We sell bench equipment from a catalogue to small battery shops and college labs. They weld packs of 18650 cells by hand, and ask for a benchtop battery spot welding gantry that works through a whole pack.

1. 200 machines a year, at a build cost of at most €4,500 without the weld source.
2. We build small machines. Our largest mill reaches 700 mm, one fitter assembles each machine, and new tooling may cost €30,000 in all.
3. Hold at least 130 cells, 65 mm long, with 8 mm nickel strip. Weld both ends without unpacking them.
4. For other fixtures, reach a field of 340 x 260 mm.
5. Carry 11 kg on the work table, fixture included, and 6 kg of tooling at the head.
6. Travel at 500 mm/s across and fore-and-aft, and at 250 mm/s vertically.
7. Return to a taught spot within 0.2 mm.
8. Both electrodes touch the same cell end. Each presses with 20 to 70 N, set by hand, and no pulse comes unless both press.
9. Work with our 8,000 A, 10 V source: 50 mm² cables, 13 mm thick, with M8 lugs, and a six-pin GX16 signal plug.
10. 220 V, 2 kW including the source. There is no compressed air.
11. Use our 7 inch touchscreen, cutout 192 x 138 mm.
12. Take 720 mm of bench width and 1,000 mm of depth, moving cables included. Opened covers must clear a shelf 1,300 mm above the bench.
13. Weigh at most 90 kg, so that four people can lift it.
14. An emergency stop bars the weld at once and ends all motion within 0.5 s.
15. Dry indoor use. Weld spatter must not reach the guideways.

# The design

## What a pack and two needles ask

150 cells of 47 g weigh 7 kg and a fixture about 3 kg, so 11 kg covers a full pack. With about 3.5 kg of table, 14.5 kg moves fore and aft. Two needles at full spring press with about 100 N each, so the table must bear about 300 N. Someone may also lean on a cover with 200 N; how far it gives is still to be worked out.

## Move the table, not the bridge

| Choice | Taken | Alternative | Why it loses |
|---|---|---|---|
| Fore-and-aft axis (Y) | moving table, 14.5 kg | moving bridge, about 25 kg with tooling | 3 m/s² asks 75 N; the motor gives 61 N |
| X and Y drive | toothed belt, 417 rpm at 500 mm/s | ball screw, 10 mm lead | 3,000 rpm, where a stepper is weak; costs more |
| Z drive | ball screw, 198 N | the same belt drive, 61 N | 9 kg weighs 88 N |
| Needle force | a spring each | air cylinders | no air on site |
| Covers | bent sheet | moulded shells | moulds would use up the tooling money |

A fixed bridge also spares the weld cables one axis of movement.

## Two belt axes from one set of parts

X and Y share motor, pulley, belt, idler, clamp, rails and buffers, which serves the cost aim. Each has 400 mm of travel. The beam's length follows: 406 with overtravel + 116 carriage + 2 x 15 buffers = 552 mm. The Y bed adds two 27 mm end posts, which makes 606 mm.

- **Force:** 0.7 N·m on a pitch radius of 11.46 mm gives 61 N. The full table needs 14.5 x 3 = 43.5 N, the loaded carriage 13.5 x 3 = 40.5 N.
- **Belt:** each run is set to 35 N, so the slack run keeps 13 N under the full ramp.
- **Guides:** 200 N at the table's corner, 188 and 148 mm off centre, puts 50 + 303 + 218 N on one block, and the weight adds 36 N. About 610 N is a ninth of an MGN15 block's static rating.
- **Table:** its 8 mm plate overhangs the saddle's screws by 117 mm. Counting 150 mm of its depth, 200 N at the edge bends the overhang by 0.24 mm, and the 142 mm between the screws adds up to 0.29 mm. The sprung needles follow that.

Both rails bear on milled shoulders. A strip covers each axis, and the saddle and carriage reach round it with ears, so spatter falls on the strip.

## Pressing down

The Z motor's 0.35 N·m on a 10 mm lead at 90% gives 198 N. Two needles less the head's 3 kg need 171 N. A pair of angular-contact bearings takes the thrust. Such a screw runs back under load, so the motor has a power-off brake.

Needle force reaches the carriage 144 mm ahead of its rail seats: 200 x 144 / 62 / 2 = 232 N a block, with 50 N sideways.

## Each needle on its own spring

Each needle hangs on a ground rod in two bronze bushes. The 1.5 mm wire spring has 81,500 x 1.5⁴ / (8 x 8.3³ x 25) = 3.6 N/mm. A knurled knob sets 4 to 22 mm of compression at firing, so 14 to 79 N. The needle stands 21.6 mm off the rod's axis, and bush drag adds about a tenth.

A proximity switch beside each rod trips at 3 mm of its 6 mm stroke. The weld fires only when both have tripped.

The head plate has four rows of holes, so the head can be set 35 or 70 mm higher. The weld cables pass only about 50 mm above today's fixture, which limits how much of that is usable.

## 8,000 A on a moving head

The source's cables end on copper bars on the rear wall, under a clear guard. Two 50 mm² cables run on to the needle holders. An arm under the carriage clamps them, so X travel cannot pull on the sprung rods. A bow beside the head takes the Z travel.

The Z wiring rolls in a conduit above the beam. Fixed cables climb inside the hollow columns.

At the back the covers leave an opening 524 mm wide, through which hands could reach the table and needles while they move. A fixed guard of 1.5 mm aluminium closes it outside the cables' loops, which want about 230 mm and get 248. Its lid fits round the terminals' box, and the deck panels slide out under its floor. Six screws hold it to the columns.

## Turning the pack over

Floor and lid of the fixture have the same pockets, weld holes and locating slots, so the closed box can be turned over. Two tapered pins locate it, its weight holds it, and a light detent clicks in.

## Sawn sections and bent sheet

At 200 a year an extrusion die pays and a mould does not. Eight sections make the frame, console, deck and strips, and both side members use one section, turned end for end. The Y bed is 606 mm long, and the longest milled piece, a notched angle between the side covers, 620, within the mill's 700.

| Pieces | Material | Process | What it asks |
|---|---|---|---|
| Side members, columns, beam, Y bed, console, deck panels, strips | aluminium 6063-T6 | extruded, sawn, milled | constant section; rail seats and shoulders milled |
| Saddle, carriage, table, Z plate, slide, head plate and body | aluminium 6061-T6 | milled | few set-ups |
| Tray, supply carrier, cable brackets, back guard | aluminium 5052-H32 | laser-cut, some bent; back guard welded at its corners | flat blanks |
| Side covers, roof, hood | steel DC01, 1.5 mm | laser-cut, bent, powder coated; side covers and hood welded | dressed edges |
| Needle rods, locating pins | stainless 303 | turned; rods ground | round forms |
| Barrels, knobs | brass C360 | turned | fine threads |
| Holders, terminal bars | copper | milled; sawn | simple blocks |
| Fixture, terminal plate | phenolic laminate | routed; sawn | dry cutting |
| Windows; terminal guard | acrylic; polycarbonate | laser-cut; routed and bent hot | flat blanks |

Bought: motors, drives, guides, belts, ball screw, bearings, hinges, latches, controls and supplies.

## Stopping

The stop button and a switch behind the hood open a safety relay. It shuts the Z brake and bars the weld at once. X and Y brake in 500 / 3,000 = 0.17 s, over 42 mm, and contactors cut the mains to the motor supply at 0.3 s.

## Building and servicing

1. Side members go on the rear plate. The finished Y axis and the wired tray slide in from the front, and the front plate closes the base.
2. The beam, with its X axis and left column, goes on from the side. The right column closes the bridge.
3. Z drive, head, covers, roof and hood follow.
4. The deck panels slide in from the rear once all is wired, and the back guard goes on last.

Each deck panel comes out after two screws and its earth lead, and uncovers the electrics. Two pinch screws free a needle. With the hood raised, four screws open the Z drive's cover.

## Check against the brief

| Target | Verdict |
|---|---|
| €4,500; €30,000 tooling | not costed, parts and eight dies to be priced before release; belts, shared axis parts and bent sheet serve it |
| Mill 700 mm; one fitter | met, 620; one fitter's build to be tried |
| 130 cells, both ends | met, 150 |
| Field 340 x 260 | met, 376 x 291 of the table; 263 deep behind the fixture's stop |
| 11 kg and 6 kg | met on guide load; drive force to be tested, since at full ramp Y keeps only 17 N and X 20 N for friction and cable drag |
| 500 and 250 mm/s | to be tested; 417 and 1,500 rpm |
| 0.2 mm | to be tested; one encoder count is 72 / 4,000 = 0.018 mm, and the fixture's play on its pins, 6.2 - 6.03 = 0.17 mm, counts too |
| 20 to 70 N, both pressing | 70 N met, with 88 N at the needle; 20 N not shown, since the holder's weight and the cable's push add to the 16 N of spring and bush drag and may ask a softer spring; both tips, 5 mm apart, fit one weld hole; the interlock runs in the PLC, to be tested |
| Source | connections met: M8 threads, 12.6 mm cleats for 13 mm cable, six-pin GX16 socket; full current to be worked out, then tested |
| 2 kW | gantry (350 + 60) / 0.9 = 456 W; total to be tested |
| Touchscreen | met, cutout 192 x 138 |
| 720 wide | met, 646; the door's sides may add 37 each |
| 1,000 deep | met, 68 + 857 = 925 over the back guard, with the moving cables inside it; the loading door to be checked |
| Shelf at 1,300 | met by the hood, 1,122 as it swings; the loading door to be checked |
| 90 kg | 83 with the 3.4 kg back guard, without the loading door; to be checked with it |
| Stop in 0.5 s | to be tested |
| Spatter | to be tested; the Z rails have no strip and need a shield if it reaches them from below |
| Dry indoor use | met, steel sheet is painted or galvanised |

Trade-offs, of which I accept only the last; the others stay open:

- The loading opening has no door, so hands can reach the table and needles while they move: the need to keep them out is missed there. Before release the opening needs a door across its front and sides whose switch opens the safety relay. The table runs 48 mm out over the console, so its front stop must move back to let the door shut; no weld needs that stretch. Still to be worked out are how the door hangs and opens below the shelf, where its switch sits, and how far the stop and its sensors move. The model doesn't have the door, its switch or the moved stop yet.
- The head's cables, 1.8 m in all, have 0.0175 x 1.8 / 50 = 0.63 mΩ cold and about 0.7 warm, and take up to 5.6 V of the source's 10 V at 8,000 A. Whether the other 4.4 V drives the source's cables, needles and weld must be worked out; if not, the head's cables must be shortened.
- Those cables want about 230 mm behind the covers. They bend on about three diameters above the lugs, so they are wear parts, and the bow must widen unless their maker allows that bend in motion.
- Needle tips warm by an estimated 80 to 100 K at 4,000 A for 3 ms, and by 4 x 2 / 3 as much, 210 to 270 K, at 8,000 A for 2 ms. Whether the buyer can keep full current to 2 ms must be asked.
- The full table has about 39 times the rotor's inertia, so ramps must stay gentle; 3 m/s² is to be tried with a full table.
- The back guard must come off and the weld cables must be undone before the roof comes off.

design.py (build123d, millimetres) builds the pieces and their assembly, and ends with product, the parts list, where each made piece names the folder of its shop programs. Its other words: bodies: what moves as one, the first standing still; joins: how the copies of a body hold; joints: a tree, each at 0 in the pose drawn; stops: copies that meet at the end of a range; couples: gears, screws, belts and cables; springs: their two ends; cables: drawn only; order: each copy with the way it comes from, and how far; show: about six seconds of the product at work; carries: the load of its use; yearly: how many are made in a year; spec: the ratings, loads, sizes and flows of such a product; drives: what moves each axis; tools: tool points with their payload; unit: two parts of one bought reducer or screw. Part 1 of 5:

FILE: design.py
"""Benchtop battery spot welding gantry: a belt-driven table (Y) under a fixed bridge, whose
belt-driven carriage (X) carries a ball-screw slide (Z) with a sprung twin-needle head."""

import functools
import itertools
import math

from build123d import *


RIGHT, LEFT, REAR, FRONT, UP, DOWN = (1, 0, 0), (-1, 0, 0), (0, 1, 0), (0, -1, 0), (0, 0, 1), (0, 0, -1)
SIDES = (-1, 1)

# Metric screws
PITCH = {3: 0.5, 4: 0.7, 5: 0.8, 6: 1.0, 8: 1.25}
CLEARANCE = {3: 3.4, 4: 4.5, 5: 5.5, 6: 6.6, 8: 9}
COUNTERBORE = {3: 6.2, 4: 7.8, 5: 9.5}
CAP_HEAD = {3: 5.5, 4: 7, 5: 8.5, 6: 10, 8: 13}
SUNK_HEAD = 2.24
LEAD_IN = 0.5
PIN_PRESS = 0.02  # an m6 dowel is pressed into a hole reamed so much under size
DIAMOND_PIN, DIAMOND_OVER, DIAMOND_UNDER = dict(d=5, shank=8, head=6), 0.01, 0.04  # its shank is over size, its head under size
SHEET = 1.5

# Base: y = 0 is the seam between console and deck
BASE_X, BASE_L, BASE_Z, DECK_Z = 276, 606, 13, 132
MEMBER_W, MEMBER_WALL, T_SLOT_X = 26, 4, -15
WEB_Z, WEB_T, MEMBER_PORT_X, MEMBER_DOWEL_X = (32, 90), 14, -17, -7.5
SHELF_W, SHELF_T = 22, 10
SHELF_X, SHELF_Z = BASE_X - MEMBER_W - SHELF_W / 2, BASE_Z + SHELF_T
FOOT_Y, TRAY_SCREW_Y, BOTTOM_SCREW_Y = (45, 560), (125, 300, 485), (15, 200, 400, 590)
END_T = 10
DECK_W, DECK_T, DECK_GAP = 192, 3, 1
DECK_X, DECK_Y = BASE_X - MEMBER_W - DECK_GAP - DECK_W / 2, (DECK_GAP / 2, BASE_L + END_T)
RUNNER_W, RUNNER_Z, RUNNER_PLAY = 5, (-2 * DECK_T, -DECK_T), 0.5  # ribs on members and bed, on which the deck panels slide
DECK_FOOT, DECK_RIB = (10, 11), (4, 12)
DECK_PORT_X, DECK_PORT_Z = (DECK_W - DECK_FOOT[0]) / 2, RUNNER_Z[0] - RUNNER_PLAY - DECK_FOOT[1] / 2
DECK_NOTCH, DECK_END_H, DECK_END_SCREW_Z = 24, 37, -31
TRAY_X, TRAY_Y, TRAY_T = 246, (110, 500), 5
TRAY_Z = SHELF_Z + TRAY_T
BRACKET_Y, BRACKET_L, BRACKET_ANGLE, BRACKET_PITCH = 105, 90, (30, 50, 5), 60
COVER_SCREW_X = 292

# Console: corners as (y, z, radius)
CONSOLE_LINE = [(0, DECK_Z), (-15, DECK_Z, 6), (-68, 100, 8), (-68, 73, 6), (-48, 60, 2), (-48, 11, 7), (0, 11)]
CONSOLE_WALL, CAP_T = 3, 2
CONSOLE_X = BASE_X - CAP_T
CONSOLE_PORTS, CAP_SCREW_Z = [(-14.5, 124.5), (-61, 86), (-40, 18)], (44, 104)
SLOPE = math.degrees(math.atan2(CONSOLE_LINE[1][1] - CONSOLE_LINE[2][1], CONSOLE_LINE[1][0] - CONSOLE_LINE[2][0]))
BUTTON_X, STOP_X, BUTTON_DOWN_SLOPE = (70, 120, 220), 170, 29
BUTTON_D, BUTTON_DEPTH, STOP_D, STOP_DEPTH = 19, 30, 22, 36
PANEL_Y, PANEL_Z = CONSOLE_LINE[4][0], 41
USB_X, USB_CUTOUT, USB_PITCH = -216, (17, 9), 26
ROCKER_X, ROCKER_CUTOUT, ROCKER_DEPTH = 218, (28, 22), 26  # KCD4 rocker

# Both belt axes: u (x) along the travel from its middle, v (y) across, w (z) up from the rail seats
TRAVEL, OVERTRAVEL = 400, 3  # a limit sensor trips 1 past the travel, 2 before the buffer
RAIL_V, RAIL_L, RAIL_PITCH = 31, 520, 40
MGN15 = dict(rail=(15, 10), seat=5.5, block=(42, 32, 16), holes=(20, 25))
SHOULDER_V, SHOULDER_H = RAIL_V + MGN15["rail"][0] / 2, 2  # each rail is pushed against a milled shoulder
BLOCK_U, BLOCK_THREAD, CARRIAGE_L = 34, 4.2, 116
FLOOR_T, CHANNEL_V, CHANNEL_W, LIP_W = 13, 20, -7, 14
PLATE_W, HUMP_V, HUMP_W, TUNNEL_V, TUNNEL_W, EAR_W = (16, 24), 28, 31, 14, 22, 38
BLOCK_SEAT_W, CLAMP_SEAT_W = 20.5, 26.5
STRIP_W, STRIP_T = (25, 36), 3
MOTOR_U, IDLER_U = 243, -235
TEETH, BELT_PITCH, PULLEY_D, FLANGE_D = 24, 3, 22.16, 26  # HTD 3M
BELT_W, BELT_WIDTH, BELT_BACK, WHEEL_H = 5.5, 15, 1.2, 18
HUB_D, HUB_H = 18, 7
CLAMP_U, CLAMP_V, CLAMP_W, CLAMP_SCREW_U, CLAMP_SLOT_W = (-15, 22), 14.5, -3, 8, 13.2
CLAMP_FIN_U, CLAMP_FIN_W, CLAMP_BRIDGE_W, CLAMP_REBATE = 12, -1.5, 8, (-7, 15)  # the rebate clears the belt's return run by 2
CLAMP_TOOTH_D, CLAMP_TEETH = 1.9, [(CLAMP_U[0] + 2 + BELT_PITCH * k, 10.85) for k in range(12)]
CLAMP_SCALLOP_D, CLAMP_SCALLOP_DEPTH = FLANGE_D + 2, 2.5
FORK_V, FORK_H, FORK_WEB, FORK_TAIL, FORK_TAIL_T, FORK_SCREW = 13, 28, (-23, -15), -39, 6, (-31, 7.5)
FORK_NOSE, SHIM_T, SLEEVE = 7, 0.5, (5.1, 7.5)
LIMIT_U = TRAVEL / 2 + 1 + CLAMP_FIN_U
SENSOR_V, SENSORS = -2, [(-LIMIT_U, 1), (30 - LIMIT_U, 1), (LIMIT_U, -1)]  # limit, home, limit: place, and the way the tab points
SENSOR_HOLE, SENSOR_TAB, SENSOR_L, SENSOR_LEAD = (8, 3.6), 3, 12, 18
BUFFER_D, BUFFER_L, BUFFER_V, BUFFER_W = 10, 15, 16, 26.5  # a pair at each end
IDLER_BEARING, SCREW_BEARING = (5, 7.6, 13, 4), (8, 12.5, 22, 7)  # bore, inner ring, outside, width: 695; 608 and 708
IDLER_BORE, SEAT_PRESS = 11, 0.01

# NEMA 23 motor face
MOTOR_SIDE, MOTOR_HOLES, MOTOR_SPIGOT, MOTOR_FLANGE = 57, 47.14, 38.1, 5
SHAFT_D, SHAFT_L, SHAFT_FLAT = 8, 21, 3.5
PULLEY_SCREWS = {RIGHT: SHAFT_FLAT, REAR: SHAFT_D / 2}  # two set screws at a right angle: the way each points, and where it bears
BELT_MOTOR_L, Z_MOTOR_L, SPIGOT_BORE = 94, 111, 38.2
MOTOR_SOCKET, MOTOR_SOCKETS = (35, 22), (-12, 12, 0)  # from the axis and from the rear end; windings, encoder, brake

# Y axis and table
BED_Z, BED_V, BED_WALL, BED_PORT_V, BED_DOWEL_V = 124, 56, 6, 34, 47
Y_STRIP_V, STRIP_PORT, STRIP_END_T, STRIP_SCREW = 59, (54.5, 30), 2, (45, 13)
POST_L, POST_V, POST_H, POST_SCREW, POST_SEAT, TENSION_SINK = 27, 49.5, 32, (20, 24), 17, 7
SADDLE_EAR, SADDLE_SCREW_U = (64, 78), 27.5  # four M5 on 142 x 55
TABLE_Y, TABLE_SIZE, TABLE_T = 114, (376, 296), 8
TABLE_Z = BED_Z + EAR_W + TABLE_T

# Cell fixture for 15 x 10 cells of size 18650: two pins locate it, its weight holds it down, and a sprung detent clicks in once it is seated
FIXTURE_Y, FIXTURE_SIZE, FIXTURE_T, FIXTURE_R, REBATE = 112, (374, 222), 16, 2, (8, 6)
CELLS, CELL_PITCH, CELL_L, NICKEL_T, WELD_HOLE_D = (15, 10), 18.5, 65, 0.15, 14.5
POCKET_D, POCKET_DEPTH, STRIP_CHANNEL, CHANNEL_LEAD = 18.7, 9, 8.6, 1.5  # for 8 wide nickel strip
WALL_T, WALL_H, WALL_PIN_Y, WALL_PIN_DEPTH, WALL_SCREW_Y, WALL_SINK = 15, 48, 95, 12, (-95, -25, 25, 95), 6
WALL_X = (FIXTURE_SIZE[0] - WALL_T) / 2
LOCATOR_X, LOCATOR_SLOT, SLOT_LEAD = 161.5, (10.2, 6.2), 0.8
PIN_SEAT, TAPER_PIN_D = 6, 6.03
LOCATING_PIN, LID_PIN = dict(shank=TABLE_T, land=2.5, height=15, tip=2), dict(shank=WALL_PIN_DEPTH, land=1.5, height=8, tip=3)
LATCH_Y, NOTCH, LATCH_SCREW_Z, KEEPER_SCREW_Z = 67, (26, 8), (-24, -7), 11
LOOP_PIVOT, LOOP_LIFT, LOOP_SWING = (0, -17.25, 3.25), 2.5, 60
HANDLE_PITCH, HANDLE_Z, HANDLE_POCKET = 86, 26, (18, 12)
STOP_SIZE, STOP_SCREW_X, STRAP_T, STOP_GAP, SPARE_HOLES = (54, 21, 16), 21, 3, 2, (15.5, -26)
STOP_Y = FIXTURE_Y - FIXTURE_SIZE[1] / 2 - STOP_GAP
BOLT_W, BOLT_T, BOLT_TRAVEL, BOLT_PLAY = 19, 8, 2.5, 0.1
BOLT_REACH, BOLT_BEVEL, BOLT_LAND = STOP_GAP + 1.2, 20, 0.6  # the bevels stand 20 degrees from upright
BOLT_SPRING_X, BOLT_SPRING_Y, BOLT_PIN = -3, (-18, -2), (5, -16)
BOLT_SPRING = dict(wire=0.5, outer=5, active_coils=10, free_length=21, fitted_length=BOLT_SPRING_Y[1] - BOLT_SPRING_Y[0])

# Bridge
COLUMN_Y, COLUMN_T, COLUMN_D, COLUMN_WALL, COLUMN_WEB, COLUMN_GROOVE = 547, 30, 114, 6, 20, 38
COLUMN_X, COLUMN_FOOT = BASE_X + COLUMN_T / 2, 20
DUCT_Y, DUCT_Z, DUCT_SLOT, BUSH_HOLE = (-38, 0), 61, (32, 16), 16  # cable ways in the columns
COLUMN_DOWEL_Y, COLUMN_CAP_Y, REAR_SCREW_Z = 31, 54, (170, 310, 450)
BEAM_Z, BEAM_V, BEAM_BACK, BEAM_WALL, BEAM_PORT_V = 433, 51, -72, 3, 42
BEAM_Y, BEAM_TOP = COLUMN_Y - COLUMN_D / 2 + LIP_W, BEAM_Z + BEAM_V
MOTOR_WINDOW, BEAM_LEAD_U, BEAM_DOWEL_W = 60, 252, -12
X_STRIP_V, X_STRIP_X, X_STRIP_SCREW_V, X_STRIP_FLANGE = 38, 298, 14, (46.5, 2)
CARRIAGE_EAR, CARRIAGE_SCREW_U = (48, 60), 47
ARM_SCREW_U, ARM_W, ARM_T, ARM_LEG_X, ARM_Y = (-35, -15, 15, 35), 29, 4, (36, 56), (-8, 18, 65)  # y of its front, fork and tips
ARM_CABLE_AT, ARM_TOE, ARM_CLIP_PITCH, WELD_CLIP = (59, 35), 10, 25, dict(bore=13, band=1, screw=4, reach=13)
TERMINAL_X, TERMINAL_Z, TERMINAL_W, TERMINAL_T, TERMINAL_HOLES, TERMINAL_THREAD = 110, 720, 286, 15, (120, 28), 10
BAR_X, BAR_SIZE, BAR_SCREW_V, BAR_STUD_V = 93, (25, 80, 8), 9, 28
CLEAT_V, CLEAT_SIDE, CLEAT_BORE, CLEAT_SCREW_X, GUARD_T = 47.5, 15, 12.6, (-135, -51, 51, 135), 2
GUARD_V, GUARD_W = CLEAT_V + CLEAT_SIDE / 2, TERMINAL_T + 2 * CLEAT_SIDE
CONDUIT_X, CONDUIT_Z, GLAND_D, BRACKET_T = -45, (BEAM_TOP + 22, 760), 20, 2
BRACKET_FOOT, CONDUIT_D, CONDUIT_R, CONDUIT_ARM_X, CONDUIT_ARM_Z, CONDUIT_ARM_PITCH = 14, 15.8, 52, -48, 617, 20

# Z axis
HEAD_X, Z_TRAVEL, LEAD = -198, 100, 10
Z_PLATE_X, Z_PLATE_T, Z_PLATE_Z = 56, 10, (344, 636)
Z_FACE = BEAM_Y - EAR_W - Z_PLATE_T
MGN12 = dict(rail=(12, 8), seat=3.5, block=(34.7, 27, 13), holes=(15, 20))
Z_RAIL_X, Z_RAIL_Z, Z_RAIL_L, Z_RAIL_PITCH, Z_SHOULDER_W = 28, 462.5, 195, 25, 4
SCREW_OFF, SCREW_D, SCREW_END_D, SCREW_FLAT = 34, 12, 6, 2.5
SCREW_Y = Z_FACE - SCREW_OFF
SLIDE_X, SLIDE_FRONT, SLIDE_Z, SLIDE_H, Z_BLOCK_Z, SLIDE_GRIP = 54, -24, 476, 80, (18, 54), 22
SLIDE_BACK = SCREW_OFF - MGN12["block"][2]
NUT_D, NUT_FLANGE, NUT_PCD, NUT_ANGLES = 24, 10, 32, (30, 150, 210, 330)
FLAG_Z, FLAG_D, FLAG_DEPTH, LEAD_GROOVE_X, PLATE_SINK = 74, 3, 5, 28, 5.5
SUPPORT_X, SUPPORT_FRONT, SUPPORT_SCREW_X, Z_BUFFER_X, SUPPORT_BORE = 32, -16, 20, 26, 18
LOWER_H, UPPER_H = 14, 20
RECESS_X, RECESS_BACK, RECESS_DEPTH, RECESS_R = 20.5, 16, 4, 7  # room for the ball nut's flange and screws while the upper buffer gives
UPPER_Z, THRUST_PROUD = SLIDE_Z + SLIDE_H + OVERTRAVEL + BUFFER_L, 0.3  # the retainer bears on the outer rings
RETAINER_Z, RETAINER_T, RETAINER_HOLES = UPPER_Z + UPPER_H + THRUST_PROUD, 3, (15, 9)
SPACER_D, SPACER_BORE, SPACER_H, LOCK_NUT_H = 11.5, 8.1, 5, 6
TAIL_Z, THRUST_Z, LOCK_NUT_Z = Z_PLATE_Z[0] + LOWER_H - SCREW_BEARING[3], [RETAINER_Z - k * SCREW_BEARING[3] for k in (2, 1)], RETAINER_Z + SPACER_H
Z_LEAD_Z, SLACK_X, SLACK_Z = 564, 50, (535, 675)  # hole for the slot sensors' leads; hole and crown of the firing switches' loops
LEAD_CLIP_Z, LEAD_CLIP_X = 570, 38  # their clips on the Z plate, and behind the head plate
COUPLING_Z, COUPLING_D, COUPLING_H, COUPLING_SCREW_Z = 610, 20, 26, (5, 21)
MOTOR_PLATE_T, MOTOR_PLATE_SCREW_X = 10, (-22, 0, 22)
Z_MOTOR_Z = Z_PLATE_Z[1] + MOTOR_PLATE_T
Z_COVER_DEPTH, Z_COVER_Z, Z_COVER_SCREW_Z = 82, (500, 767), (520, 620)

# Weld head
HEAD_PLATE_T, HEAD_PLATE_Z, HEAD_HOLE_X, HEAD_HOLE_Z = 10, 340, 47, (414, 449, 484, 519)
BODY_X, BODY_Y, BODY_Z, BODY_H = 29.5, (-21, 16), 344, 80
HEAD_Y = SCREW_Y + SLIDE_FRONT - HEAD_PLATE_T - BODY_Y[1]
BODY_SCREW_X, BODY_SCREW_Z, FRONT_SCREW_Z = 8, (10, 68), 29
HEAD_COVER_T, HEAD_COVER_DROP, BODY_CHAMFER = 1, 8, 1
PLUNGER_X, STROKE = 20.5, 6
BUSH, BUSH_Z, BUSH_PRESS = (8, 12, 8), (3, 59), 0.03  # one below the plunger's collar and one above it, r7 in H7
ROD_D, COLLAR_D, COLLAR_H, SPIGOT_D, SPIGOT_L, SPRING_PILOT_D = 7.95, 11, 32, 6.04, 9, 5.9  # the rod slides in the bushes as pressed
COLLAR_Z, ROD_TOP, SPRING_SEAT = BUSH_Z[0] + BUSH[2], BUSH_Z[1] + BUSH[2] + 1, (6, 10, 1)
GUIDE_PIN_Z, GUIDE_SLOT, KNOB_TURNS = COLLAR_Z + COLLAR_H / 2, (11.2, 4.1), (-16, 2)
FIRING_Y, FIRING_Z = (6, 23), COLLAR_Z + COLLAR_H + STROKE / 2  # the collar reaches the switch at half the stroke
BARREL_D, BARREL_BORE, BARREL_H, BARREL_FLANGE = 14.6, 10.5, 35, (17, 1.5)
BARREL_FOOT, BARREL_RELIEF, BARREL_THREAD = (14, 8), (12.6, 2), (16, 8)  # M14 x 1 and M16 x 1: diameter, length
BARREL_SCREW_Z = BODY_H - 5
TICK_Z, TICK_W, TICK_DEPTH, TICK_TURN = range(5, 27, 3), 0.5, 0.3, 25
KNOB_D, KNOB_H, KNOB_SKIRT, KNOB_THREAD_L, KNOB_DEPTH, KNOB_Z = 21.5, 33, (18.5, 10), 24, 29, 451
SPRING_Z = BODY_Z + ROD_TOP + SPRING_SEAT[2]
WELD_SPRING = dict(wire=1.5, outer=9.8, active_coils=25, free_length=70, fitted_length=KNOB_Z + KNOB_DEPTH - SPRING_Z)  # 3.6 N/mm
INSULATOR_SIZE, HOLDER_SCREW_Y = (17, 28, 10), 9
HOLDER_PIN, HOLDER_PIN_DEPTH, LEAF_T, LEAF_RIM = (5, 11), 4, 0.5, 1
HOLDER_DIAMOND_PIN = dict(d=3, shank=HOLDER_PIN_DEPTH, head=5)
HOLDER_Z, CROSS_PIN_Z = BODY_Z - STROKE - INSULATOR_SIZE[2], -STROKE - INSULATOR_SIZE[2] / 2
HOLDER_GAP, HOLDER_X, HOLDER_ARM, HOLDER_H, HOLDER_Y, HOLDER_NOSE_Z = 0.5, 38, (-17, -5), 36, (-16, 14), -12
NEEDLE_AT, NEEDLE_D, NEEDLE_L, NEEDLE_TIP, NEEDLE_Z = (2.5, -12), 3, 80, (1.5, 7, 9), 275
SLIT_W, SLIT_X, PINCH_X, PINCH_Z, PINCH_SLEEVE = 0.8, 16, 7, (-17, -31), (3.2, 6, 8)
LUG_T, LUG_L, LUG_OFF, LUG_SLEEVE_D, LUG_WASHER, WELD_CABLE_D = 3.5, 36, 7, 17, (6.4, 14, 1.5), 13
GUIDE_Z, GUIDE_BORE, BOW = 362, 18, (96, 50, 58)  # the cable's eye, and the crown of its bow from the head's origin

# Enclosure
COVER_X, COVER_W, COVER_Z, TOP_Z = 323, 45, 17, 809
COVER_BACK = COLUMN_Y + COLUMN_D / 2 + SHEET
HOOD_Y, HOOD_Z, THROAT_Y, CORNER_R = 156, 510, 280, 30
TIP_RUN, TIP_INSET, REAR_FLANGE = 58, 22, 61
TIP_ANGLE = math.atan2(TIP_INSET, TIP_RUN)
WINDOW_Y, WINDOW_R = (379, 507), 5
WINDOW_Z = [((403, 598), (464, 670)), ((286, 356), (345, 417)), ((158, 240), (224, 298))]  # front edge, rear edge
PANE_Y, PANE_Z, PANE_T, PANE_WASHER = (366, 520), (140, 690), 3, (4.3, 9, 0.8)
PANE_STUDS = [(418, 397), (487, 194), (487, 427), (400, 650)]
LEDGE_X, LEDGE_Y, LEDGE_T, ROOF_SCREW_X, ROOF_SCREW_Y = (258, 298), (208, 595), 5, 268, (255, 415, 575)
LEDGE_WING, LEDGE_HOLE, LEDGE_Z = (208, 246), (228, 236), TOP_Z - SHEET - LEDGE_T
ROOF_DROP_Z, ROOF_BACK_SCREW = 605, (270, 630)
BACK_GUARD_X, BACK_GUARD_Y = (279, 303), (BASE_L + END_T / 2, 855)  # inner face of its sides and edge of its flanges; front of its floor and inner face of its back
BACK_GUARD_Z, BACK_GUARD_SCREW_Z = (DECK_Z + 2, TERMINAL_Z - GUARD_V + 2), (150, 290, 430)
HOOD_X = COVER_X - COVER_W - 1
HINGE_X, HINGE_Y, HINGE_RISE, HINGE_L, HINGE_LEAF, HINGE_T, HINGE_HOLES = 233, 205, 6.5, 54, 21, 5, (15, 13)
KNUCKLE_D, CLINCH_HOLE, HOOD_LIP = 11, 5.4, 20
HOOD_SWING = 180 + 2 * math.degrees(math.atan2(HINGE_RISE - HINGE_T, HINGE_LEAF))  # past centre, until the leaves meet
HINGE_BAR, HINGE_BAR_HOLE_X = (530, 15), 70
HINGE_BAR_Y = HOOD_Y + CORNER_R + HINGE_BAR[1] / 2
HINGE_CLIP, LEAD_CLIP = dict(bore=9.5, band=1, screw=4, reach=10), dict(bore=2, band=0.8, screw=3, reach=6)
SCREEN_SIZE, SCREEN_CUTOUT, DISPLAY_SIZE, BEZEL_T, SCREEN_CLAMP_X = (200.4, 146.5), (192, 138), (152, 87), 8, 60
SCREEN_Z, SCREEN_DEPTH, SCREEN_EDGE, OVERLAY_H = (HOOD_Z + TOP_Z) / 2, 26, (SCREEN_CUTOUT[1] - 1) / 2, 99
CLIP_Z, JACK_Y = (-16, -12), 4.5
TIE_X, TIE_Y, TIE_ANGLE, TIE_HOLE_Y = 310, HINGE_Y + 2, (40, 20, 4), 10
FINGER_NOTCH = (100, 22)
CATCH_X, INTERLOCK_X, CATCH_PITCH, CATCH_H = 180, -240, 28, 12
LAMP_Y, LAMP_SIZE, LAMP_SCREW_X = 320, (400, 24, 14), 180

# Electrics in the rear plate and on the tray, where each unit's screws lie under a deck panel
DIN_Y, DIN_L, DIN_H, DIN_SCREW_X = 170, 450, 7.5, (-180, 0, 180)  # EN 60715 rail, 35 x 7.5
DIN_UNITS = {  # x, width, depth, height
    "Breaker": (-205, 36, 82, 70), "Terminal row": (-163, 42, 50, 42), "Logic supply": (-112, 53, 90, 55),
    "Contactor": (70, 18, 84, 66), "Safety relay": (111, 22.5, 90, 63), "PLC": (172, 95, 90, 60)}
CONTACTOR_PITCH = 19
SUPPLY_AT, SUPPLY_SIZE, SUPPLY_HOLES, SUPPLY_THREAD = (0, 370), (115, 215, 30), (25, 75), 3.5  # a screw may enter its floor by 3
CARRIER_SIZE, CARRIER_T, CARRIER_HOLES = (160, 172), TRAY_T, (72, 75)
DRIVES, DRIVE_SIZE, DRIVE_HOLE_Y = [(-190, 300, 0), (190, 430, 180), (-190, 430, 0)], (76, 118, 34), 56
BOARD_AT, BOARD_SIZE, BOARD_T, BOARD_HOLES, STANDOFF_H = (165, 300), (120, 80), 1.6, (55, 35), 10
DRIVE_FOOT, DRIVE_PLUG, DRIVE_PLUGS = 4, (48, 18), {"status": 40, "signal": 20, "encoder": 0, "motor": -20, "power": -40}
BOARD_PLUGS = {"supply": (-38, -32), "PLC": (0, -31), "enable": (38, -32), "lamp": (-51, 4), "fan": (51, 4),
               "Z harness": (-34, 32), "weld source": (-10, 32), "Y sensors": (12, 32), "X sensors": (34, 32),
               "Y drive": (-28, 19), "X drive": (0, 19), "Z drive": (24, 19)}
EARTH_TAG, EARTH_WASHER = (4.3, 10, 1), (4.3, 8, 0.5)
TRAY_EARTH, CONSOLE_EARTH = (-72, 135, TRAY_Z), (-120, CONSOLE_PORTS[1][0] + 5, CONSOLE_PORTS[1][1])
EARTH_Z, REAR_EARTH_X = 65, {"inlet": -155, "to row": -130, "to left deck": -62, "to right deck": 62, "to cover": 95}
FRONT_EARTH, BOTTOM_EARTH, DECK_EARTH = (-30, 0, EARTH_Z), (-30, 80, BASE_Z), (BASE_L - 14, DECK_PORT_Z - DECK_FOOT[1] / 2)
MAINS_X = (ROCKER_X - 11, ROCKER_X + 11)
SOCKET_FLANGE, INLET_DEPTH, SIGNAL_DEPTH = 3, 45, 14
INLET_AT, INLET_CUTOUT, INLET_PITCH = (-205, 75), (29, 34), 40  # IEC 60320 C14
SIGNAL_AT, SIGNAL_D, SIGNAL_PITCH = (-100, 75), 16, 26  # GX16
FAN_AT, FAN_SIDE, FAN_T, FAN_PITCH = (160, 68), 60, 25, 50

# Frames of the sub-assemblies
Y_AXIS = Location(Plane((0, BASE_L / 2, BED_Z), x_dir=REAR, z_dir=UP))
X_AXIS = Location(Plane((0, BEAM_Y, BEAM_Z), x_dir=RIGHT, z_dir=FRONT))
BELT_AXES = [Y_AXIS, X_AXIS]
SADDLE, CARRIAGE = Y_AXIS * Pos(TABLE_Y - BASE_L / 2, 0, 0), X_AXIS * Pos(HEAD_X, 0, 0)
RIDERS = [SADDLE, CARRIAGE]
BLOCKS = [at * Pos(u * BLOCK_U, v * RAIL_V, 0) for at in RIDERS for v in SIDES for u in SIDES]
BELT_MOTORS = [at * Pos(MOTOR_U, 0, -FLOOR_T) for at in BELT_AXES]
PULLEYS = [at * Pos(MOTOR_U, 0, BELT_W - WHEEL_H / 2) for at in BELT_AXES]
IDLERS = [at * Pos(IDLER_U, 0, BELT_W - WHEEL_H / 2) for at in BELT_AXES]
IDLER_BEARINGS = [at * Pos(0, 0, z) for at in IDLERS for z in (0, WHEEL_H - IDLER_BEARING[3])]
FORKS = [at * Pos(IDLER_U, 0, 0) for at in BELT_AXES]
BED_ENDS = [Y_AXIS * Rot(0, 0, turn) * Pos(-BASE_L / 2, 0, 0) for turn in (0, 180)]
SPACERS = [X_AXIS * Rot(0, 0, turn) * Pos(BASE_X, 0, 0) for turn in (180, 0)]
Z_PLATE, Z_SCREW = Pos(HEAD_X, Z_FACE, 0), Pos(HEAD_X, SCREW_Y, 0)
UPRIGHT = Location(Plane((0, 0, 0), x_dir=UP, z_dir=FRONT))
SLIDE = Z_SCREW * Pos(0, 0, SLIDE_Z)
Z_MOTOR = Z_SCREW * Location(Plane((0, 0, Z_MOTOR_Z), x_dir=FRONT, z_dir=DOWN))
Z_SENSORS = [(SLIDE_Z + FLAG_Z + end - way * (1 + FLAG_D / 2), way) for end, way in ((-Z_TRAVEL, 1), (0, -1))]
SLOT_SENSORS = [at * Pos(u, SENSOR_V, CHANNEL_W) * Rot(0, 0, 90 - 90 * way) for at in BELT_AXES for u, way in SENSORS]
SLOT_SENSORS += [Z_PLATE * UPRIGHT * Pos(z, 0, 0) * Rot(0, 0, 90 - 90 * way) for z, way in Z_SENSORS]
HEAD, HOLDERS = Pos(HEAD_X, HEAD_Y, BODY_Z), Pos(HEAD_X, HEAD_Y, HOLDER_Z)
PLUNGERS = [HEAD * Pos(side * PLUNGER_X, 0, 0) for side in SIDES]
TERMINAL = Location(Plane((TERMINAL_X, COVER_BACK + SHEET, TERMINAL_Z), x_dir=LEFT, z_dir=REAR))
BARS = [TERMINAL * Pos(-side * BAR_X, 0, TERMINAL_T) * Rot(0, 0, -90) for side in SIDES]
CLEATS = [TERMINAL * Rot(0, 0, turn) * Pos(0, -CLEAT_V, TERMINAL_T + CLEAT_SIDE) * Rot(over, 0, 0) for over in (180, 0) for turn in (0, 180)]
LUGS = [HOLDERS * Location(Plane((side * HOLDER_X, 0, sum(HOLDER_ARM) / 2), x_dir=UP, z_dir=(side, 0, 0))) for side in SIDES]
LUGS += [at * Pos(0, -BAR_STUD_V, BAR_SIZE[2]) for at in BARS]
CABLE_ARM = Pos(HEAD_X, BEAM_Y - ARM_W, BEAM_Z - CARRIAGE_EAR[1])
ARM_CABLES = {side: Pos(side * ARM_CABLE_AT[0], ARM_CABLE_AT[1], -ARM_T) * Rot(0, 0, side * ARM_TOE) for side in SIDES}
ARM_CLIPS = [at * Location(Plane((-side * WELD_CLIP["reach"], y, 0), x_dir=(0, side, 0), z_dir=DOWN)) for side, at in ARM_CABLES.items() for y in (0, ARM_CLIP_PITCH)]
WELD_CLIPS = [CABLE_ARM * at for at in ARM_CLIPS]
INSULATORS = [HOLDERS * Rot(0, 0, turn) * Pos(PLUNGER_X, 0, 0) for turn in (180, 0)]
GUIDES = [Pos(HEAD_X + side * (HOLDER_X + LUG_OFF), HEAD_Y + BODY_Y[1], GUIDE_Z) * Rot(90, 0, 0) for side in SIDES]
LEAD_CLIPS = [Z_PLATE * Location(Plane((side * (SLACK_X - LEAD_CLIP["reach"]), 0, LEAD_CLIP_Z), x_dir=(0, 0, -side), z_dir=FRONT)) for side in SIDES]
LEAD_CLIPS += [HEAD * Location(Plane((side * LEAD_CLIP_X, BODY_Y[1] + HEAD_PLATE_T, FIRING_Z - LEAD_CLIP["reach"]), x_dir=LEFT, z_dir=REAR)) for side in SIDES]
GLANDS = [Pos(x, COLUMN_Y, z) * Rot(0, 90, 0) for x, z in zip((CONDUIT_X, HEAD_X + CONDUIT_ARM_X), CONDUIT_Z)]
STOP, FIXTURE = Pos(0, STOP_Y, TABLE_Z), Pos(0, FIXTURE_Y, TABLE_Z)
WALLS = [FIXTURE * Rot(0, 0, turn) * Pos(WALL_X, 0, FIXTURE_T) for turn in (180, 0)]
LATCHES = [at * Location(Plane((WALL_T / 2 - NOTCH[1], side * LATCH_Y, WALL_H), x_dir=REAR, z_dir=RIGHT)) for at in WALLS for side in SIDES]
DESK = Pos(0, *CONSOLE_LINE[1][:2]) * Rot(SLOPE, 0, 0) * Pos(0, -BUTTON_DOWN_SLOPE, 0)
BUTTONS, STOP_BUTTON = [DESK * Pos(x, 0, 0) for x in BUTTON_X], DESK * Pos(STOP_X, 0, 0)
USB, ROCKER = (Pos(x, PANEL_Y, PANEL_Z) * Rot(90, 0, 0) for x in (USB_X, ROCKER_X))
INLET, SIGNAL = (Pos(x, BASE_L + END_T, z) * Rot(-90, 0, 0) for x, z in (INLET_AT, SIGNAL_AT))
FAN = Pos(FAN_AT[0], BASE_L, FAN_AT[1]) * Rot(90, 0, 0)
DRIVE_PLACES = [Pos(x, y, TRAY_Z) * Rot(0, 0, turn) for x, y, turn in DRIVES]
BOARD, CARRIER = Pos(*BOARD_AT, TRAY_Z + STANDOFF_H), Pos(*SUPPLY_AT, TRAY_Z)
COLUMN_TOPS = [Pos(side * COLUMN_X, COLUMN_Y, BEAM_TOP) for side in SIDES]
HINGES = [Pos(side * HINGE_X, HINGE_Y, TOP_Z) for side in SIDES]
HINGE_CLIPS = [Pos(-x, y, LEDGE_Z) * Rot(0, 180, 0) for x, y in (LEDGE_HOLE, (HINGE_BAR_HOLE_X, HINGE_BAR_Y))]
DECKS = [Pos(side * DECK_X, 0, DECK_Z) for side in SIDES]
EARTH_POINTS = {
    "tray": (TRAY_EARTH, UP), "console": (CONSOLE_EARTH, REAR), "front plate": (FRONT_EARTH, REAR), "cover": ((*LEDGE_HOLE, LEDGE_Z), DOWN),
    "hood": ((HINGE_BAR_HOLE_X, HINGE_BAR_Y, LEDGE_Z), DOWN), "bottom panel": (BOTTOM_EARTH, UP),
    "left deck": ((DECK_PORT_X - DECK_X, DECK_EARTH[0], DECK_Z + DECK_EARTH[1]), DOWN),
    "right deck": ((DECK_X - DECK_PORT_X, DECK_EARTH[0], DECK_Z + DECK_EARTH[1]), DOWN),
    **{name: ((x, BASE_L, EARTH_Z), FRONT) for name, x in REAR_EARTH_X.items()}}
EARTHS = {name: Location(Plane(at, z_dir=way)) for name, (at, way) in EARTH_POINTS.items()}
SCREEN = Pos(0, HOOD_Y, SCREEN_Z) * Rot(90, 0, 0)
SCREEN_CLIPS = [SCREEN * Rot(0, 0, turn) * Pos(side * SCREEN_CLAMP_X, SCREEN_EDGE, 0) for turn in (0, 180) for side in SIDES]
TIE = Pos(0, TIE_Y + TIE_ANGLE[0], HOOD_Z + SHEET) * Rot(0, 0, 180)
CATCHES = [Pos(x, TIE_Y + TIE_HOLE_Y, HOOD_Z + SHEET + TIE_ANGLE[2]) for x in (-CATCH_X, CATCH_X, INTERLOCK_X)]


# ---------------------------------------------------------------- features

def both(half, about=0):
    return (about - half, about + half)


def grid(*axes):
    """Every combination of the given coordinates; each is one number or several."""
    return list(itertools.product(*([a] if isinstance(a, (int, float)) else a for a in axes)))


def row(length, pitch, about=0):
    """As many places at this pitch as a length holds, centred."""
    count = math.ceil(length / pitch)
    return [about + pitch * (k - (count - 1) / 2) for k in range(count)]


def seats(points, way, frames=(Location(),)):
    """A place at each point of each frame, with its z axis along way."""
    return [frame * Location(Plane(point, z_dir=way)) for frame in frames for point in points]


def block(xs, ys, zs, mode=Mode.ADD):
    with Locations((sum(xs) / 2, sum(ys) / 2, sum(zs) / 2)):
        Box(*(abs(b - a) for a, b in (xs, ys, zs)), mode=mode)


def boss(points, way, d, length, mode=Mode.ADD):
    with Locations(*seats(points, way)):
        Cylinder(d / 2, length, align=(Align.CENTER, Align.CENTER, Align.MIN), mode=mode)


def disc(d, z0, z1, mode=Mode.ADD):
    boss([(0, 0, z0)], UP, d, z1 - z0, mode)


def holes(points, way, d, depth):
    boss(points, way, d, depth, Mode.SUBTRACT)


def tapped(points, way, size, depth, pitch=None):
    """Blind threads, drilled three pitches deeper."""
    pitch = pitch or PITCH[size]
    holes(points, way, size, depth)
    holes(points, way, size - pitch, depth + 3 * pitch)


def reamed(points, way, d, depth, under=PIN_PRESS):
    """Blind dowel holes, with room for the reamer's lead."""
    holes(points, way, d - under, depth)
    holes(points, way, d - 0.2, depth + 1)


def counterbored(points, way, size, depth, sink):
    holes(points, way, CLEARANCE[size], depth)
    holes(points, way, COUNTERBORE[size], sink)


def lead_in(points, way, d, width=LEAD_IN):
    with Locations(*seats(points, way)):
        Cone(d / 2 + width, d / 2 - 0.2, width + 0.2, align=(Align.CENTER, Align.CENTER, Align.MIN), mode=Mode.SUBTRACT)


def countersunk(points, way, size, depth):
    """For ISO 10642 heads."""
    holes(points, way, CLEARANCE[size], depth)
    lead_in(points, way, CLEARANCE[size], (SUNK_HEAD * size - CLEARANCE[size]) / 2)


def outline(corners):
    """A sketch through corners (x, y) or (x, y, radius)."""
    if sum(a[0] * b[1] - a[1] * b[0] for a, b in zip(corners, [*corners[1:], corners[0]])) < 0:
        corners = corners[::-1]
    with BuildSketch() as shape:
        Polygon(*[c[:2] for c in corners], align=None)
        for x, y, radius in (c for c in corners if len(c) == 3):
            fillet(shape.vertices().sort_by_distance((x, y, 0))[0], radius)
    return shape.sketch


def panel(xs, ys, radius):
    return outline([(xs[0], ys[0], radius), (xs[1], ys[0], radius), (xs[1], ys[1], radius), (xs[0], ys[1], radius)])


def centred(size, radius, at=(0, 0)):
    return panel(both(size[0] / 2, at[0]), both(size[1] / 2, at[1]), radius)


def hexagon(flats):
    with BuildSketch() as shape:
        RegularPolygon(flats / 2, 6, major_radius=False)
    return shape.sketch


def wall_section(line, thickness):
    """The section of a bent wall: one face follows the line's corners, the metal lies to its left."""
    ways = [(Vector(b[:2]) - Vector(a[:2])).normalized() for a, b in zip(line, line[1:])]
    other = []
    for corner, before, after in zip(line, [ways[0], *ways], [*ways, ways[-1]]):
        point = Vector(corner[:2]) + Vector(UP).cross(before + after) * (thickness / (1 + before.dot(after)))
        other.append((point.X, point.Y, *(r - math.copysign(thickness, before.cross(after).Z) for r in corner[2:])))
    return outline([*line, *other[::-1]])


def prism(sketch, axis, span, mode=Mode.ADD):
    """Extrudes a sketch in (y, z), (x, z) or (x, y) over a span of the axis "X", "Y" or "Z"."""
    plane, way = {"X": (Plane.YZ, RIGHT), "Y": (Plane.XZ, REAR), "Z": (Plane.XY, UP)}[axis]
    extrude(Pos(Vector(way) * span[0]) * (plane * sketch), amount=span[1] - span[0], dir=way, mode=mode)


def turned(profile):
    """Revolves corners (diameter, z) about the z axis."""
    revolve(Plane.XZ * outline([(d / 2, *rest) for d, *rest in profile]), Axis.Z)


def ring(bore, outside, height):
    with BuildPart() as part:
        disc(outside, 0, height)
        disc(bore, 0, height, Mode.SUBTRACT)
    return part.part


def left_hand(right):
    with BuildPart() as part:
        add(right)
        mirror(about=Plane.YZ, mode=Mode.REPLACE)
    return part.part


def motor_holes(z, x=0):
    return grid(both(MOTOR_HOLES / 2, x), both(MOTOR_HOLES / 2), z)


def block_holes(guide, z, x=0, y=0):
    return grid(both(guide["holes"][0] / 2, x), both(guide["holes"][1] / 2, y), z)


def nut_holes(z):
    return [(NUT_PCD / 2 * math.cos(math.radians(a)), NUT_PCD / 2 * math.sin(math.radians(a)), z) for a in NUT_ANGLES]


def slide_holes(y):
    return [(x, y, z) for at in grid(Z_BLOCK_Z, both(Z_RAIL_X)) for z, x, _ in block_holes(MGN12, 0, *at)]


def frame_holes(y):
    return grid(both(BASE_X + MEMBER_PORT_X), y, WEB_Z)


def bed_holes(y):
    return grid(both(BED_PORT_V), y, BED_Z - FLOOR_T / 2)


def frame_dowels(y):
    return grid(both(BASE_X + MEMBER_DOWEL_X), y, WEB_Z) + grid(both(BED_DOWEL_V), y, BED_Z - FLOOR_T / 2)


def dowel_sockets(points, way):
    """The end plates' dowels and diamond pins slip into these."""
    holes(points, way, 5, END_T + 2)
    lead_in(points, way, 5)


def terminal_holes(y):
    return grid(both(TERMINAL_HOLES[0], TERMINAL_X), y, both(TERMINAL_HOLES[1], TERMINAL_Z))


def support_holes(y):
    return grid(both(SUPPORT_SCREW_X), y, (Z_PLATE_Z[0] + LOWER_H / 2, UPPER_Z + UPPER_H / 2))


# ---------------------------------------------------------------- base

def member_section():
    inside = (MEMBER_WALL - MEMBER_W, -MEMBER_WALL)
    low, high = (both(WEB_T / 2, z) for z in WEB_Z)
    with BuildSketch() as section:
        add(outline([(0, BASE_Z), (0, DECK_Z, 1), (-MEMBER_W, DECK_Z, 0.5), (-MEMBER_W, SHELF_Z, 2),
                     (-MEMBER_W - SHELF_W, SHELF_Z), (-MEMBER_W - SHELF_W, BASE_Z)]))
        add(panel((-MEMBER_W - RUNNER_W, 1 - MEMBER_W), [DECK_Z + z for z in RUNNER_Z], 0.5))
        for void in ((BASE_Z + MEMBER_WALL, low[0]), (low[1], high[0]), (high[1], DECK_Z - 14)):
            add(panel(inside, void, 2), mode=Mode.SUBTRACT)
        add(panel(both(5.5, T_SLOT_X), (DECK_Z - 9, DECK_Z - 3), 0.5), mode=Mode.SUBTRACT)  # slot 6 for T-nuts
        add(panel(both(3.1, T_SLOT_X), both(5, DECK_Z), 0.5), mode=Mode.SUBTRACT)
    return section.sketch


def duct_slots(y):
    with BuildSketch() as slots:
        with Locations(*[(y + dy, DUCT_Z) for dy in DUCT_Y]):
            SlotOverall(*DUCT_SLOT, rotation=90)
    return slots.sketch


@functools.cache
def make_right_member():
    shelf = SHELF_X - BASE_X
    with BuildPart() as part:
        prism(member_section(), "Y", (0, BASE_L))
        prism(duct_slots(COLUMN_Y), "X", (-MEMBER_W, 0), Mode.SUBTRACT)
        for y, way in ((0, REAR), (BASE_L, FRONT)):
            tapped(grid(MEMBER_PORT_X, y, WEB_Z), way, 6, 13)
            dowel_sockets(grid(MEMBER_DOWEL_X, y, WEB_Z), way)
        tapped(grid(0, both(COLUMN_WEB, COLUMN_Y), WEB_Z), LEFT, 8, 17)
        reamed(grid(0, COLUMN_Y + COLUMN_DOWEL_Y, WEB_Z), LEFT, 5, 10)
        tapped(grid(0, both(BRACKET_PITCH / 2, BRACKET_Y), WEB_Z[1]), LEFT, 6, 13)
        holes(grid(shelf, FOOT_Y, BASE_Z), UP, 8, SHELF_T)
        holes(grid(shelf, TRAY_SCREW_Y + BOTTOM_SCREW_Y, BASE_Z), UP, 4, SHELF_T)
    return part.part


def make_left_member():
    return left_hand(make_right_member())


def end_plate_holes(y, way):
    holes(frame_holes(y), way, CLEARANCE[6], END_T)
    countersunk(bed_holes(y), way, 5, END_T)
    holes(frame_dowels(y), way, 5 - PIN_PRESS, END_T)


def make_front_plate():
    """Cross member inside the console, with windows for the console's wiring and a grommet hole for each mains cable."""
    with BuildPart() as part:
        with BuildSketch(Plane.XZ):
            add(panel(both(CONSOLE_X), (BASE_Z + 2, DECK_Z - 4), 1))
            for xs, sill in (((-240, -55), 28), ((55, 240), 60)):
                add(panel(xs, (sill, 106), 10), mode=Mode.SUBTRACT)
        extrude(amount=END_T)
        holes(grid(MAINS_X, 0, PANEL_Z), FRONT, BUSH_HOLE, END_T)
        holes([FRONT_EARTH], FRONT, 4, END_T)
        end_plate_holes(-END_T, REAR)
        for side in SIDES:
            tapped(grid(side * CONSOLE_X, -END_T / 2, CAP_SCREW_Z), (-side, 0, 0), 4, 10)
    return part.part


def fan_slots():
    with BuildSketch() as slots:
        for step, length in ((-15, 40), (0, 56), (15, 40)):
            with Locations((FAN_AT[0], FAN_AT[1] + step)):
                SlotOverall(length, 8)
    return slots.sketch


def make_rear_plate():
    """Cross member with the mains inlet, the weld source's signal socket, the fan's grille and a notch for each deck panel."""
    with BuildPart() as part:
        with BuildSketch(Plane.XZ):
            add(panel(both(BASE_X), (BASE_Z, DECK_Z), 1))
            for x in both(DECK_X):
                add(centred((DECK_W + 2 * DECK_GAP, 2 * DECK_NOTCH), 2, (x, DECK_Z)), mode=Mode.SUBTRACT)
            add(centred(INLET_CUTOUT, 3.5, INLET_AT), mode=Mode.SUBTRACT)
            with Locations(SIGNAL_AT):
                Circle(SIGNAL_D / 2 + 0.25, mode=Mode.SUBTRACT)
            add(fan_slots(), mode=Mode.SUBTRACT)
        extrude(amount=-END_T)
        end_plate_holes(END_T, FRONT)
        lead_in(frame_dowels(END_T), FRONT, 5 - PIN_PRESS)
        for (x, z), pitch in ((INLET_AT, INLET_PITCH), (SIGNAL_AT, SIGNAL_PITCH)):
            holes(grid(both(pitch / 2, x), 0, z), REAR, 3, END_T)
        holes(grid(both(FAN_PITCH / 2, FAN_AT[0]), 0, both(FAN_PITCH / 2, FAN_AT[1])), REAR, 4, END_T)
        holes(grid(REAR_EARTH_X.values(), 0, EARTH_Z), REAR, 4, END_T)
        holes([at for x in both(DECK_X) for at in grid(both(DECK_PORT_X, x), 0, DECK_Z + DECK_END_SCREW_Z)], REAR, 4, END_T)
    return part.part


def deck_section():
    """Between its skin and each foot lies a groove for a runner."""
    rib, depth = DECK_RIB
    with BuildSketch() as section:
        add(panel(both(DECK_W / 2), (-DECK_T, 0), 0.5))
        for x in (*both(DECK_W / 2 - DECK_FOOT[0] + rib / 2), *both(DECK_W / 6)):
            add(panel(both(rib / 2, x), (-depth, -1), 1))
        for x in both(DECK_PORT_X):
            add(centred(DECK_FOOT, 0.5, (x, DECK_PORT_Z)))
    return section.sketch


def make_deck_panel():
    """It slides in from the rear once all is wired, and out again for the breaker, the drives and the PLC."""
    with BuildPart() as part:
        prism(deck_section(), "Y", DECK_Y)
        tapped(grid(both(DECK_PORT_X), DECK_Y[1], DECK_PORT_Z), FRONT, 4, 10)
        tapped(grid(both(DECK_PORT_X), *DECK_EARTH), UP, 4, 6.5)
    return part.part


def make_deck_end():
    """It stays on its deck panel and closes the rear plate's notch; two screws hold it there."""
    with BuildPart() as part:
        prism(panel(both(DECK_W / 2 + 3), (-DECK_END_H, 0), 2), "Y", (0, CAP_T))
        holes(grid(both(DECK_PORT_X), 0, (DECK_PORT_Z, DECK_END_SCREW_Z)), REAR, CLEARANCE[4], CAP_T)
    return part.part


def make_bottom_panel():
    with BuildPart() as part:
        with BuildSketch():
            add(panel(both(BASE_X - 2), (1, BASE_L + END_T - 1), 3))
            with Locations((-130, 60)), GridLocations(12, 0, 12, 1):  # air inlet, in the corner opposite the fan
                SlotOverall(70, 5, rotation=90, mode=Mode.SUBTRACT)
        extrude(amount=SHEET)
        holes(grid(both(SHELF_X), FOOT_Y, 0), UP, CLEARANCE[8], SHEET)
        holes(grid(both(SHELF_X), BOTTOM_SCREW_Y, 0), UP, CLEARANCE[4], SHEET)
        holes(grid(*BOTTOM_EARTH[:2], 0), UP, CLINCH_HOLE, SHEET)
    return part.part


def make_tray():
    with BuildPart() as part:
        extrude(panel(both(TRAY_X), TRAY_Y, 5), amount=TRAY_T)
        holes(grid(both(SHELF_X), TRAY_SCREW_Y, 0), UP, CLEARANCE[4], TRAY_T)
        holes(grid(*map(both, CARRIER_HOLES, SUPPLY_AT), 0) + grid(DIN_SCREW_X, DIN_Y, 0) + grid(*TRAY_EARTH[:2], 0), UP, 4, TRAY_T)
        holes([at for x, y, _ in DRIVES for at in grid(x, both(DRIVE_HOLE_Y, y), 0)], UP, 3, TRAY_T)
        holes(grid(*map(both, BOARD_HOLES, BOARD_AT), 0), UP, 3, TRAY_T)
    return part.part

def make_supply_carrier():
    """The motor supply is screwed to it from below, and it to the tray from above."""
    with BuildPart() as part:
        extrude(centred(CARRIER_SIZE, 5), amount=CARRIER_T)
        holes(grid(*map(both, CARRIER_HOLES), 0), UP, CLEARANCE[4], CARRIER_T)
        countersunk(grid(*map(both, SUPPLY_HOLES), 0), UP, 4, CARRIER_T)
    return part.part


def make_interface_board():
    """Relays for the drives' alarm chain, the Z brake and the weld trigger, and the sensors' supply."""
    with BuildPart() as part:
        block(both(BOARD_SIZE[0] / 2), both(BOARD_SIZE[1] / 2), (0, BOARD_T))
        holes(grid(*map(both, BOARD_HOLES), 0), UP, 3.2, BOARD_T)
    return part.part


def console_section():
    with BuildSketch() as section:
        add(wall_section(CONSOLE_LINE, CONSOLE_WALL))
        for (y, z), (dy, dz) in zip(CONSOLE_PORTS, ((0, 1), (-1, 0), (0, -1))):  # screw ports, each on a neck to its wall
            with Locations((y, z)):
                Circle(4)
            with Locations((y + 3 * dy, z + 3 * dz)):
                Rectangle(5, 5)
        add(panel((CONSOLE_LINE[2][0] + 1, CONSOLE_EARTH[1]), both(5.5, CONSOLE_EARTH[2]), 0.5))  # land for the earth terminal
    return section.sketch


def console_cutouts():
    return [centred(USB_CUTOUT, 1.6, (USB_X, PANEL_Z)), centred(ROCKER_CUTOUT, 1.6, (ROCKER_X, PANEL_Z))]


def desk_holes():
    with BuildSketch() as circles:
        for x, d in (*grid(BUTTON_X, BUTTON_D), (STOP_X, STOP_D)):
            with Locations((x, 0)):
                Circle(d / 2 + 0.15)
    return DESK * circles.sketch


def make_console():
    with BuildPart() as part:
        prism(console_section(), "X", both(CONSOLE_X))
        extrude(desk_holes(), amount=-CONSOLE_WALL, mode=Mode.SUBTRACT)
        for cutout in console_cutouts():
            prism(cutout, "Y", (PANEL_Y, PANEL_Y + CONSOLE_WALL), Mode.SUBTRACT)
        holes(grid(both(USB_PITCH / 2, USB_X), PANEL_Y, PANEL_Z), REAR, CLEARANCE[3], CONSOLE_WALL)
        tapped([CONSOLE_EARTH], FRONT, 4, 6.5)
        for side in SIDES:
            tapped([(side * CONSOLE_X, y, z) for y, z in CONSOLE_PORTS], (-side, 0, 0), 4, 10)
    return part.part


def make_console_cap():
    with BuildPart() as part:
        prism(outline(CONSOLE_LINE), "X", both(CAP_T / 2))
        holes([(-CAP_T / 2, y, z) for y, z in CONSOLE_PORTS + grid(-END_T / 2, CAP_SCREW_Z)], RIGHT, CLEARANCE[4], CAP_T)
    return part.part


def angle_section(width, height, wall):
    return outline([(0, 0), (width, 0), (width, wall), (wall, wall), (wall, height), (0, height)])


def make_cover_bracket():
    """Stock angle under the side cover's lower arm."""
    wall = BRACKET_ANGLE[2]
    with BuildPart() as part:
        prism(angle_section(*BRACKET_ANGLE), "X", both(BRACKET_L / 2))
        holes(grid(both(BRACKET_PITCH / 2), COVER_SCREW_X - BASE_X, 0), UP, 4, wall)
        holes(grid(both(BRACKET_PITCH / 2), 0, DECK_Z - SHEET - WEB_Z[1]), REAR, CLEARANCE[6], wall)
    return part.part


# ---------------------------------------------------------------- belt axes

def belt_axis_holes():
    """What the bed and the beam share: seats of rails, motor, idler fork and sensors."""
    web = FLOOR_T + CHANNEL_W
    tapped(grid(row(RAIL_L, RAIL_PITCH), both(RAIL_V), 0), DOWN, 3, 8)
    holes([(MOTOR_U, 0, CHANNEL_W)], DOWN, SPIGOT_BORE, web)
    holes(motor_holes(0, MOTOR_U), DOWN, 4, FLOOR_T)
    holes(grid(IDLER_U + FORK_SCREW[0], both(FORK_SCREW[1]), CHANNEL_W), DOWN, 4, web)
    for u, way in SENSORS:
        holes(grid(u + way * SENSOR_HOLE[0], both(SENSOR_HOLE[1], SENSOR_V), CHANNEL_W), DOWN, 3, web)
        holes(grid(u + way * SENSOR_LEAD, SENSOR_V, CHANNEL_W), DOWN, 9, web)


def rail_seat(wall_v, stock):
    """Corners from a side wall to the belt's channel; the extrusion has stock on seat and shoulder."""
    return [(wall_v, SHOULDER_H), (SHOULDER_V - stock, SHOULDER_H), (SHOULDER_V - stock, stock), (CHANNEL_V, stock), (CHANNEL_V, CHANNEL_W, 0.5)]


def bed_section(stock=0):
    half = [(BED_V, -FLOOR_T, 1), (BED_V, LIP_W, 1), (BED_V - BED_WALL, LIP_W, 1), *rail_seat(BED_V - BED_WALL, stock)]
    with BuildSketch() as section:
        add(outline(half + [(-v, *rest) for v, *rest in half[::-1]]))
        for side in SIDES:
            add(panel((side * (BED_V - 1), side * (BED_V + RUNNER_W)), [DECK_Z - BED_Z + z for z in RUNNER_Z], 0.5))
    return section.sketch


def make_rail_bed():
    with BuildPart() as part:
        prism(bed_section(), "X", both(BASE_L / 2))
        belt_axis_holes()
        holes(grid(both(BASE_L / 2 - POST_SCREW[0]), both(POST_SCREW[1]), 0), DOWN, 4, FLOOR_T)
        for side in SIDES:
            tapped(grid(side * BASE_L / 2, both(BED_PORT_V), -FLOOR_T / 2), (-side, 0, 0), 5, 12)
            dowel_sockets(grid(side * BASE_L / 2, both(BED_DOWEL_V), -FLOOR_T / 2), (-side, 0, 0))
    return part.part
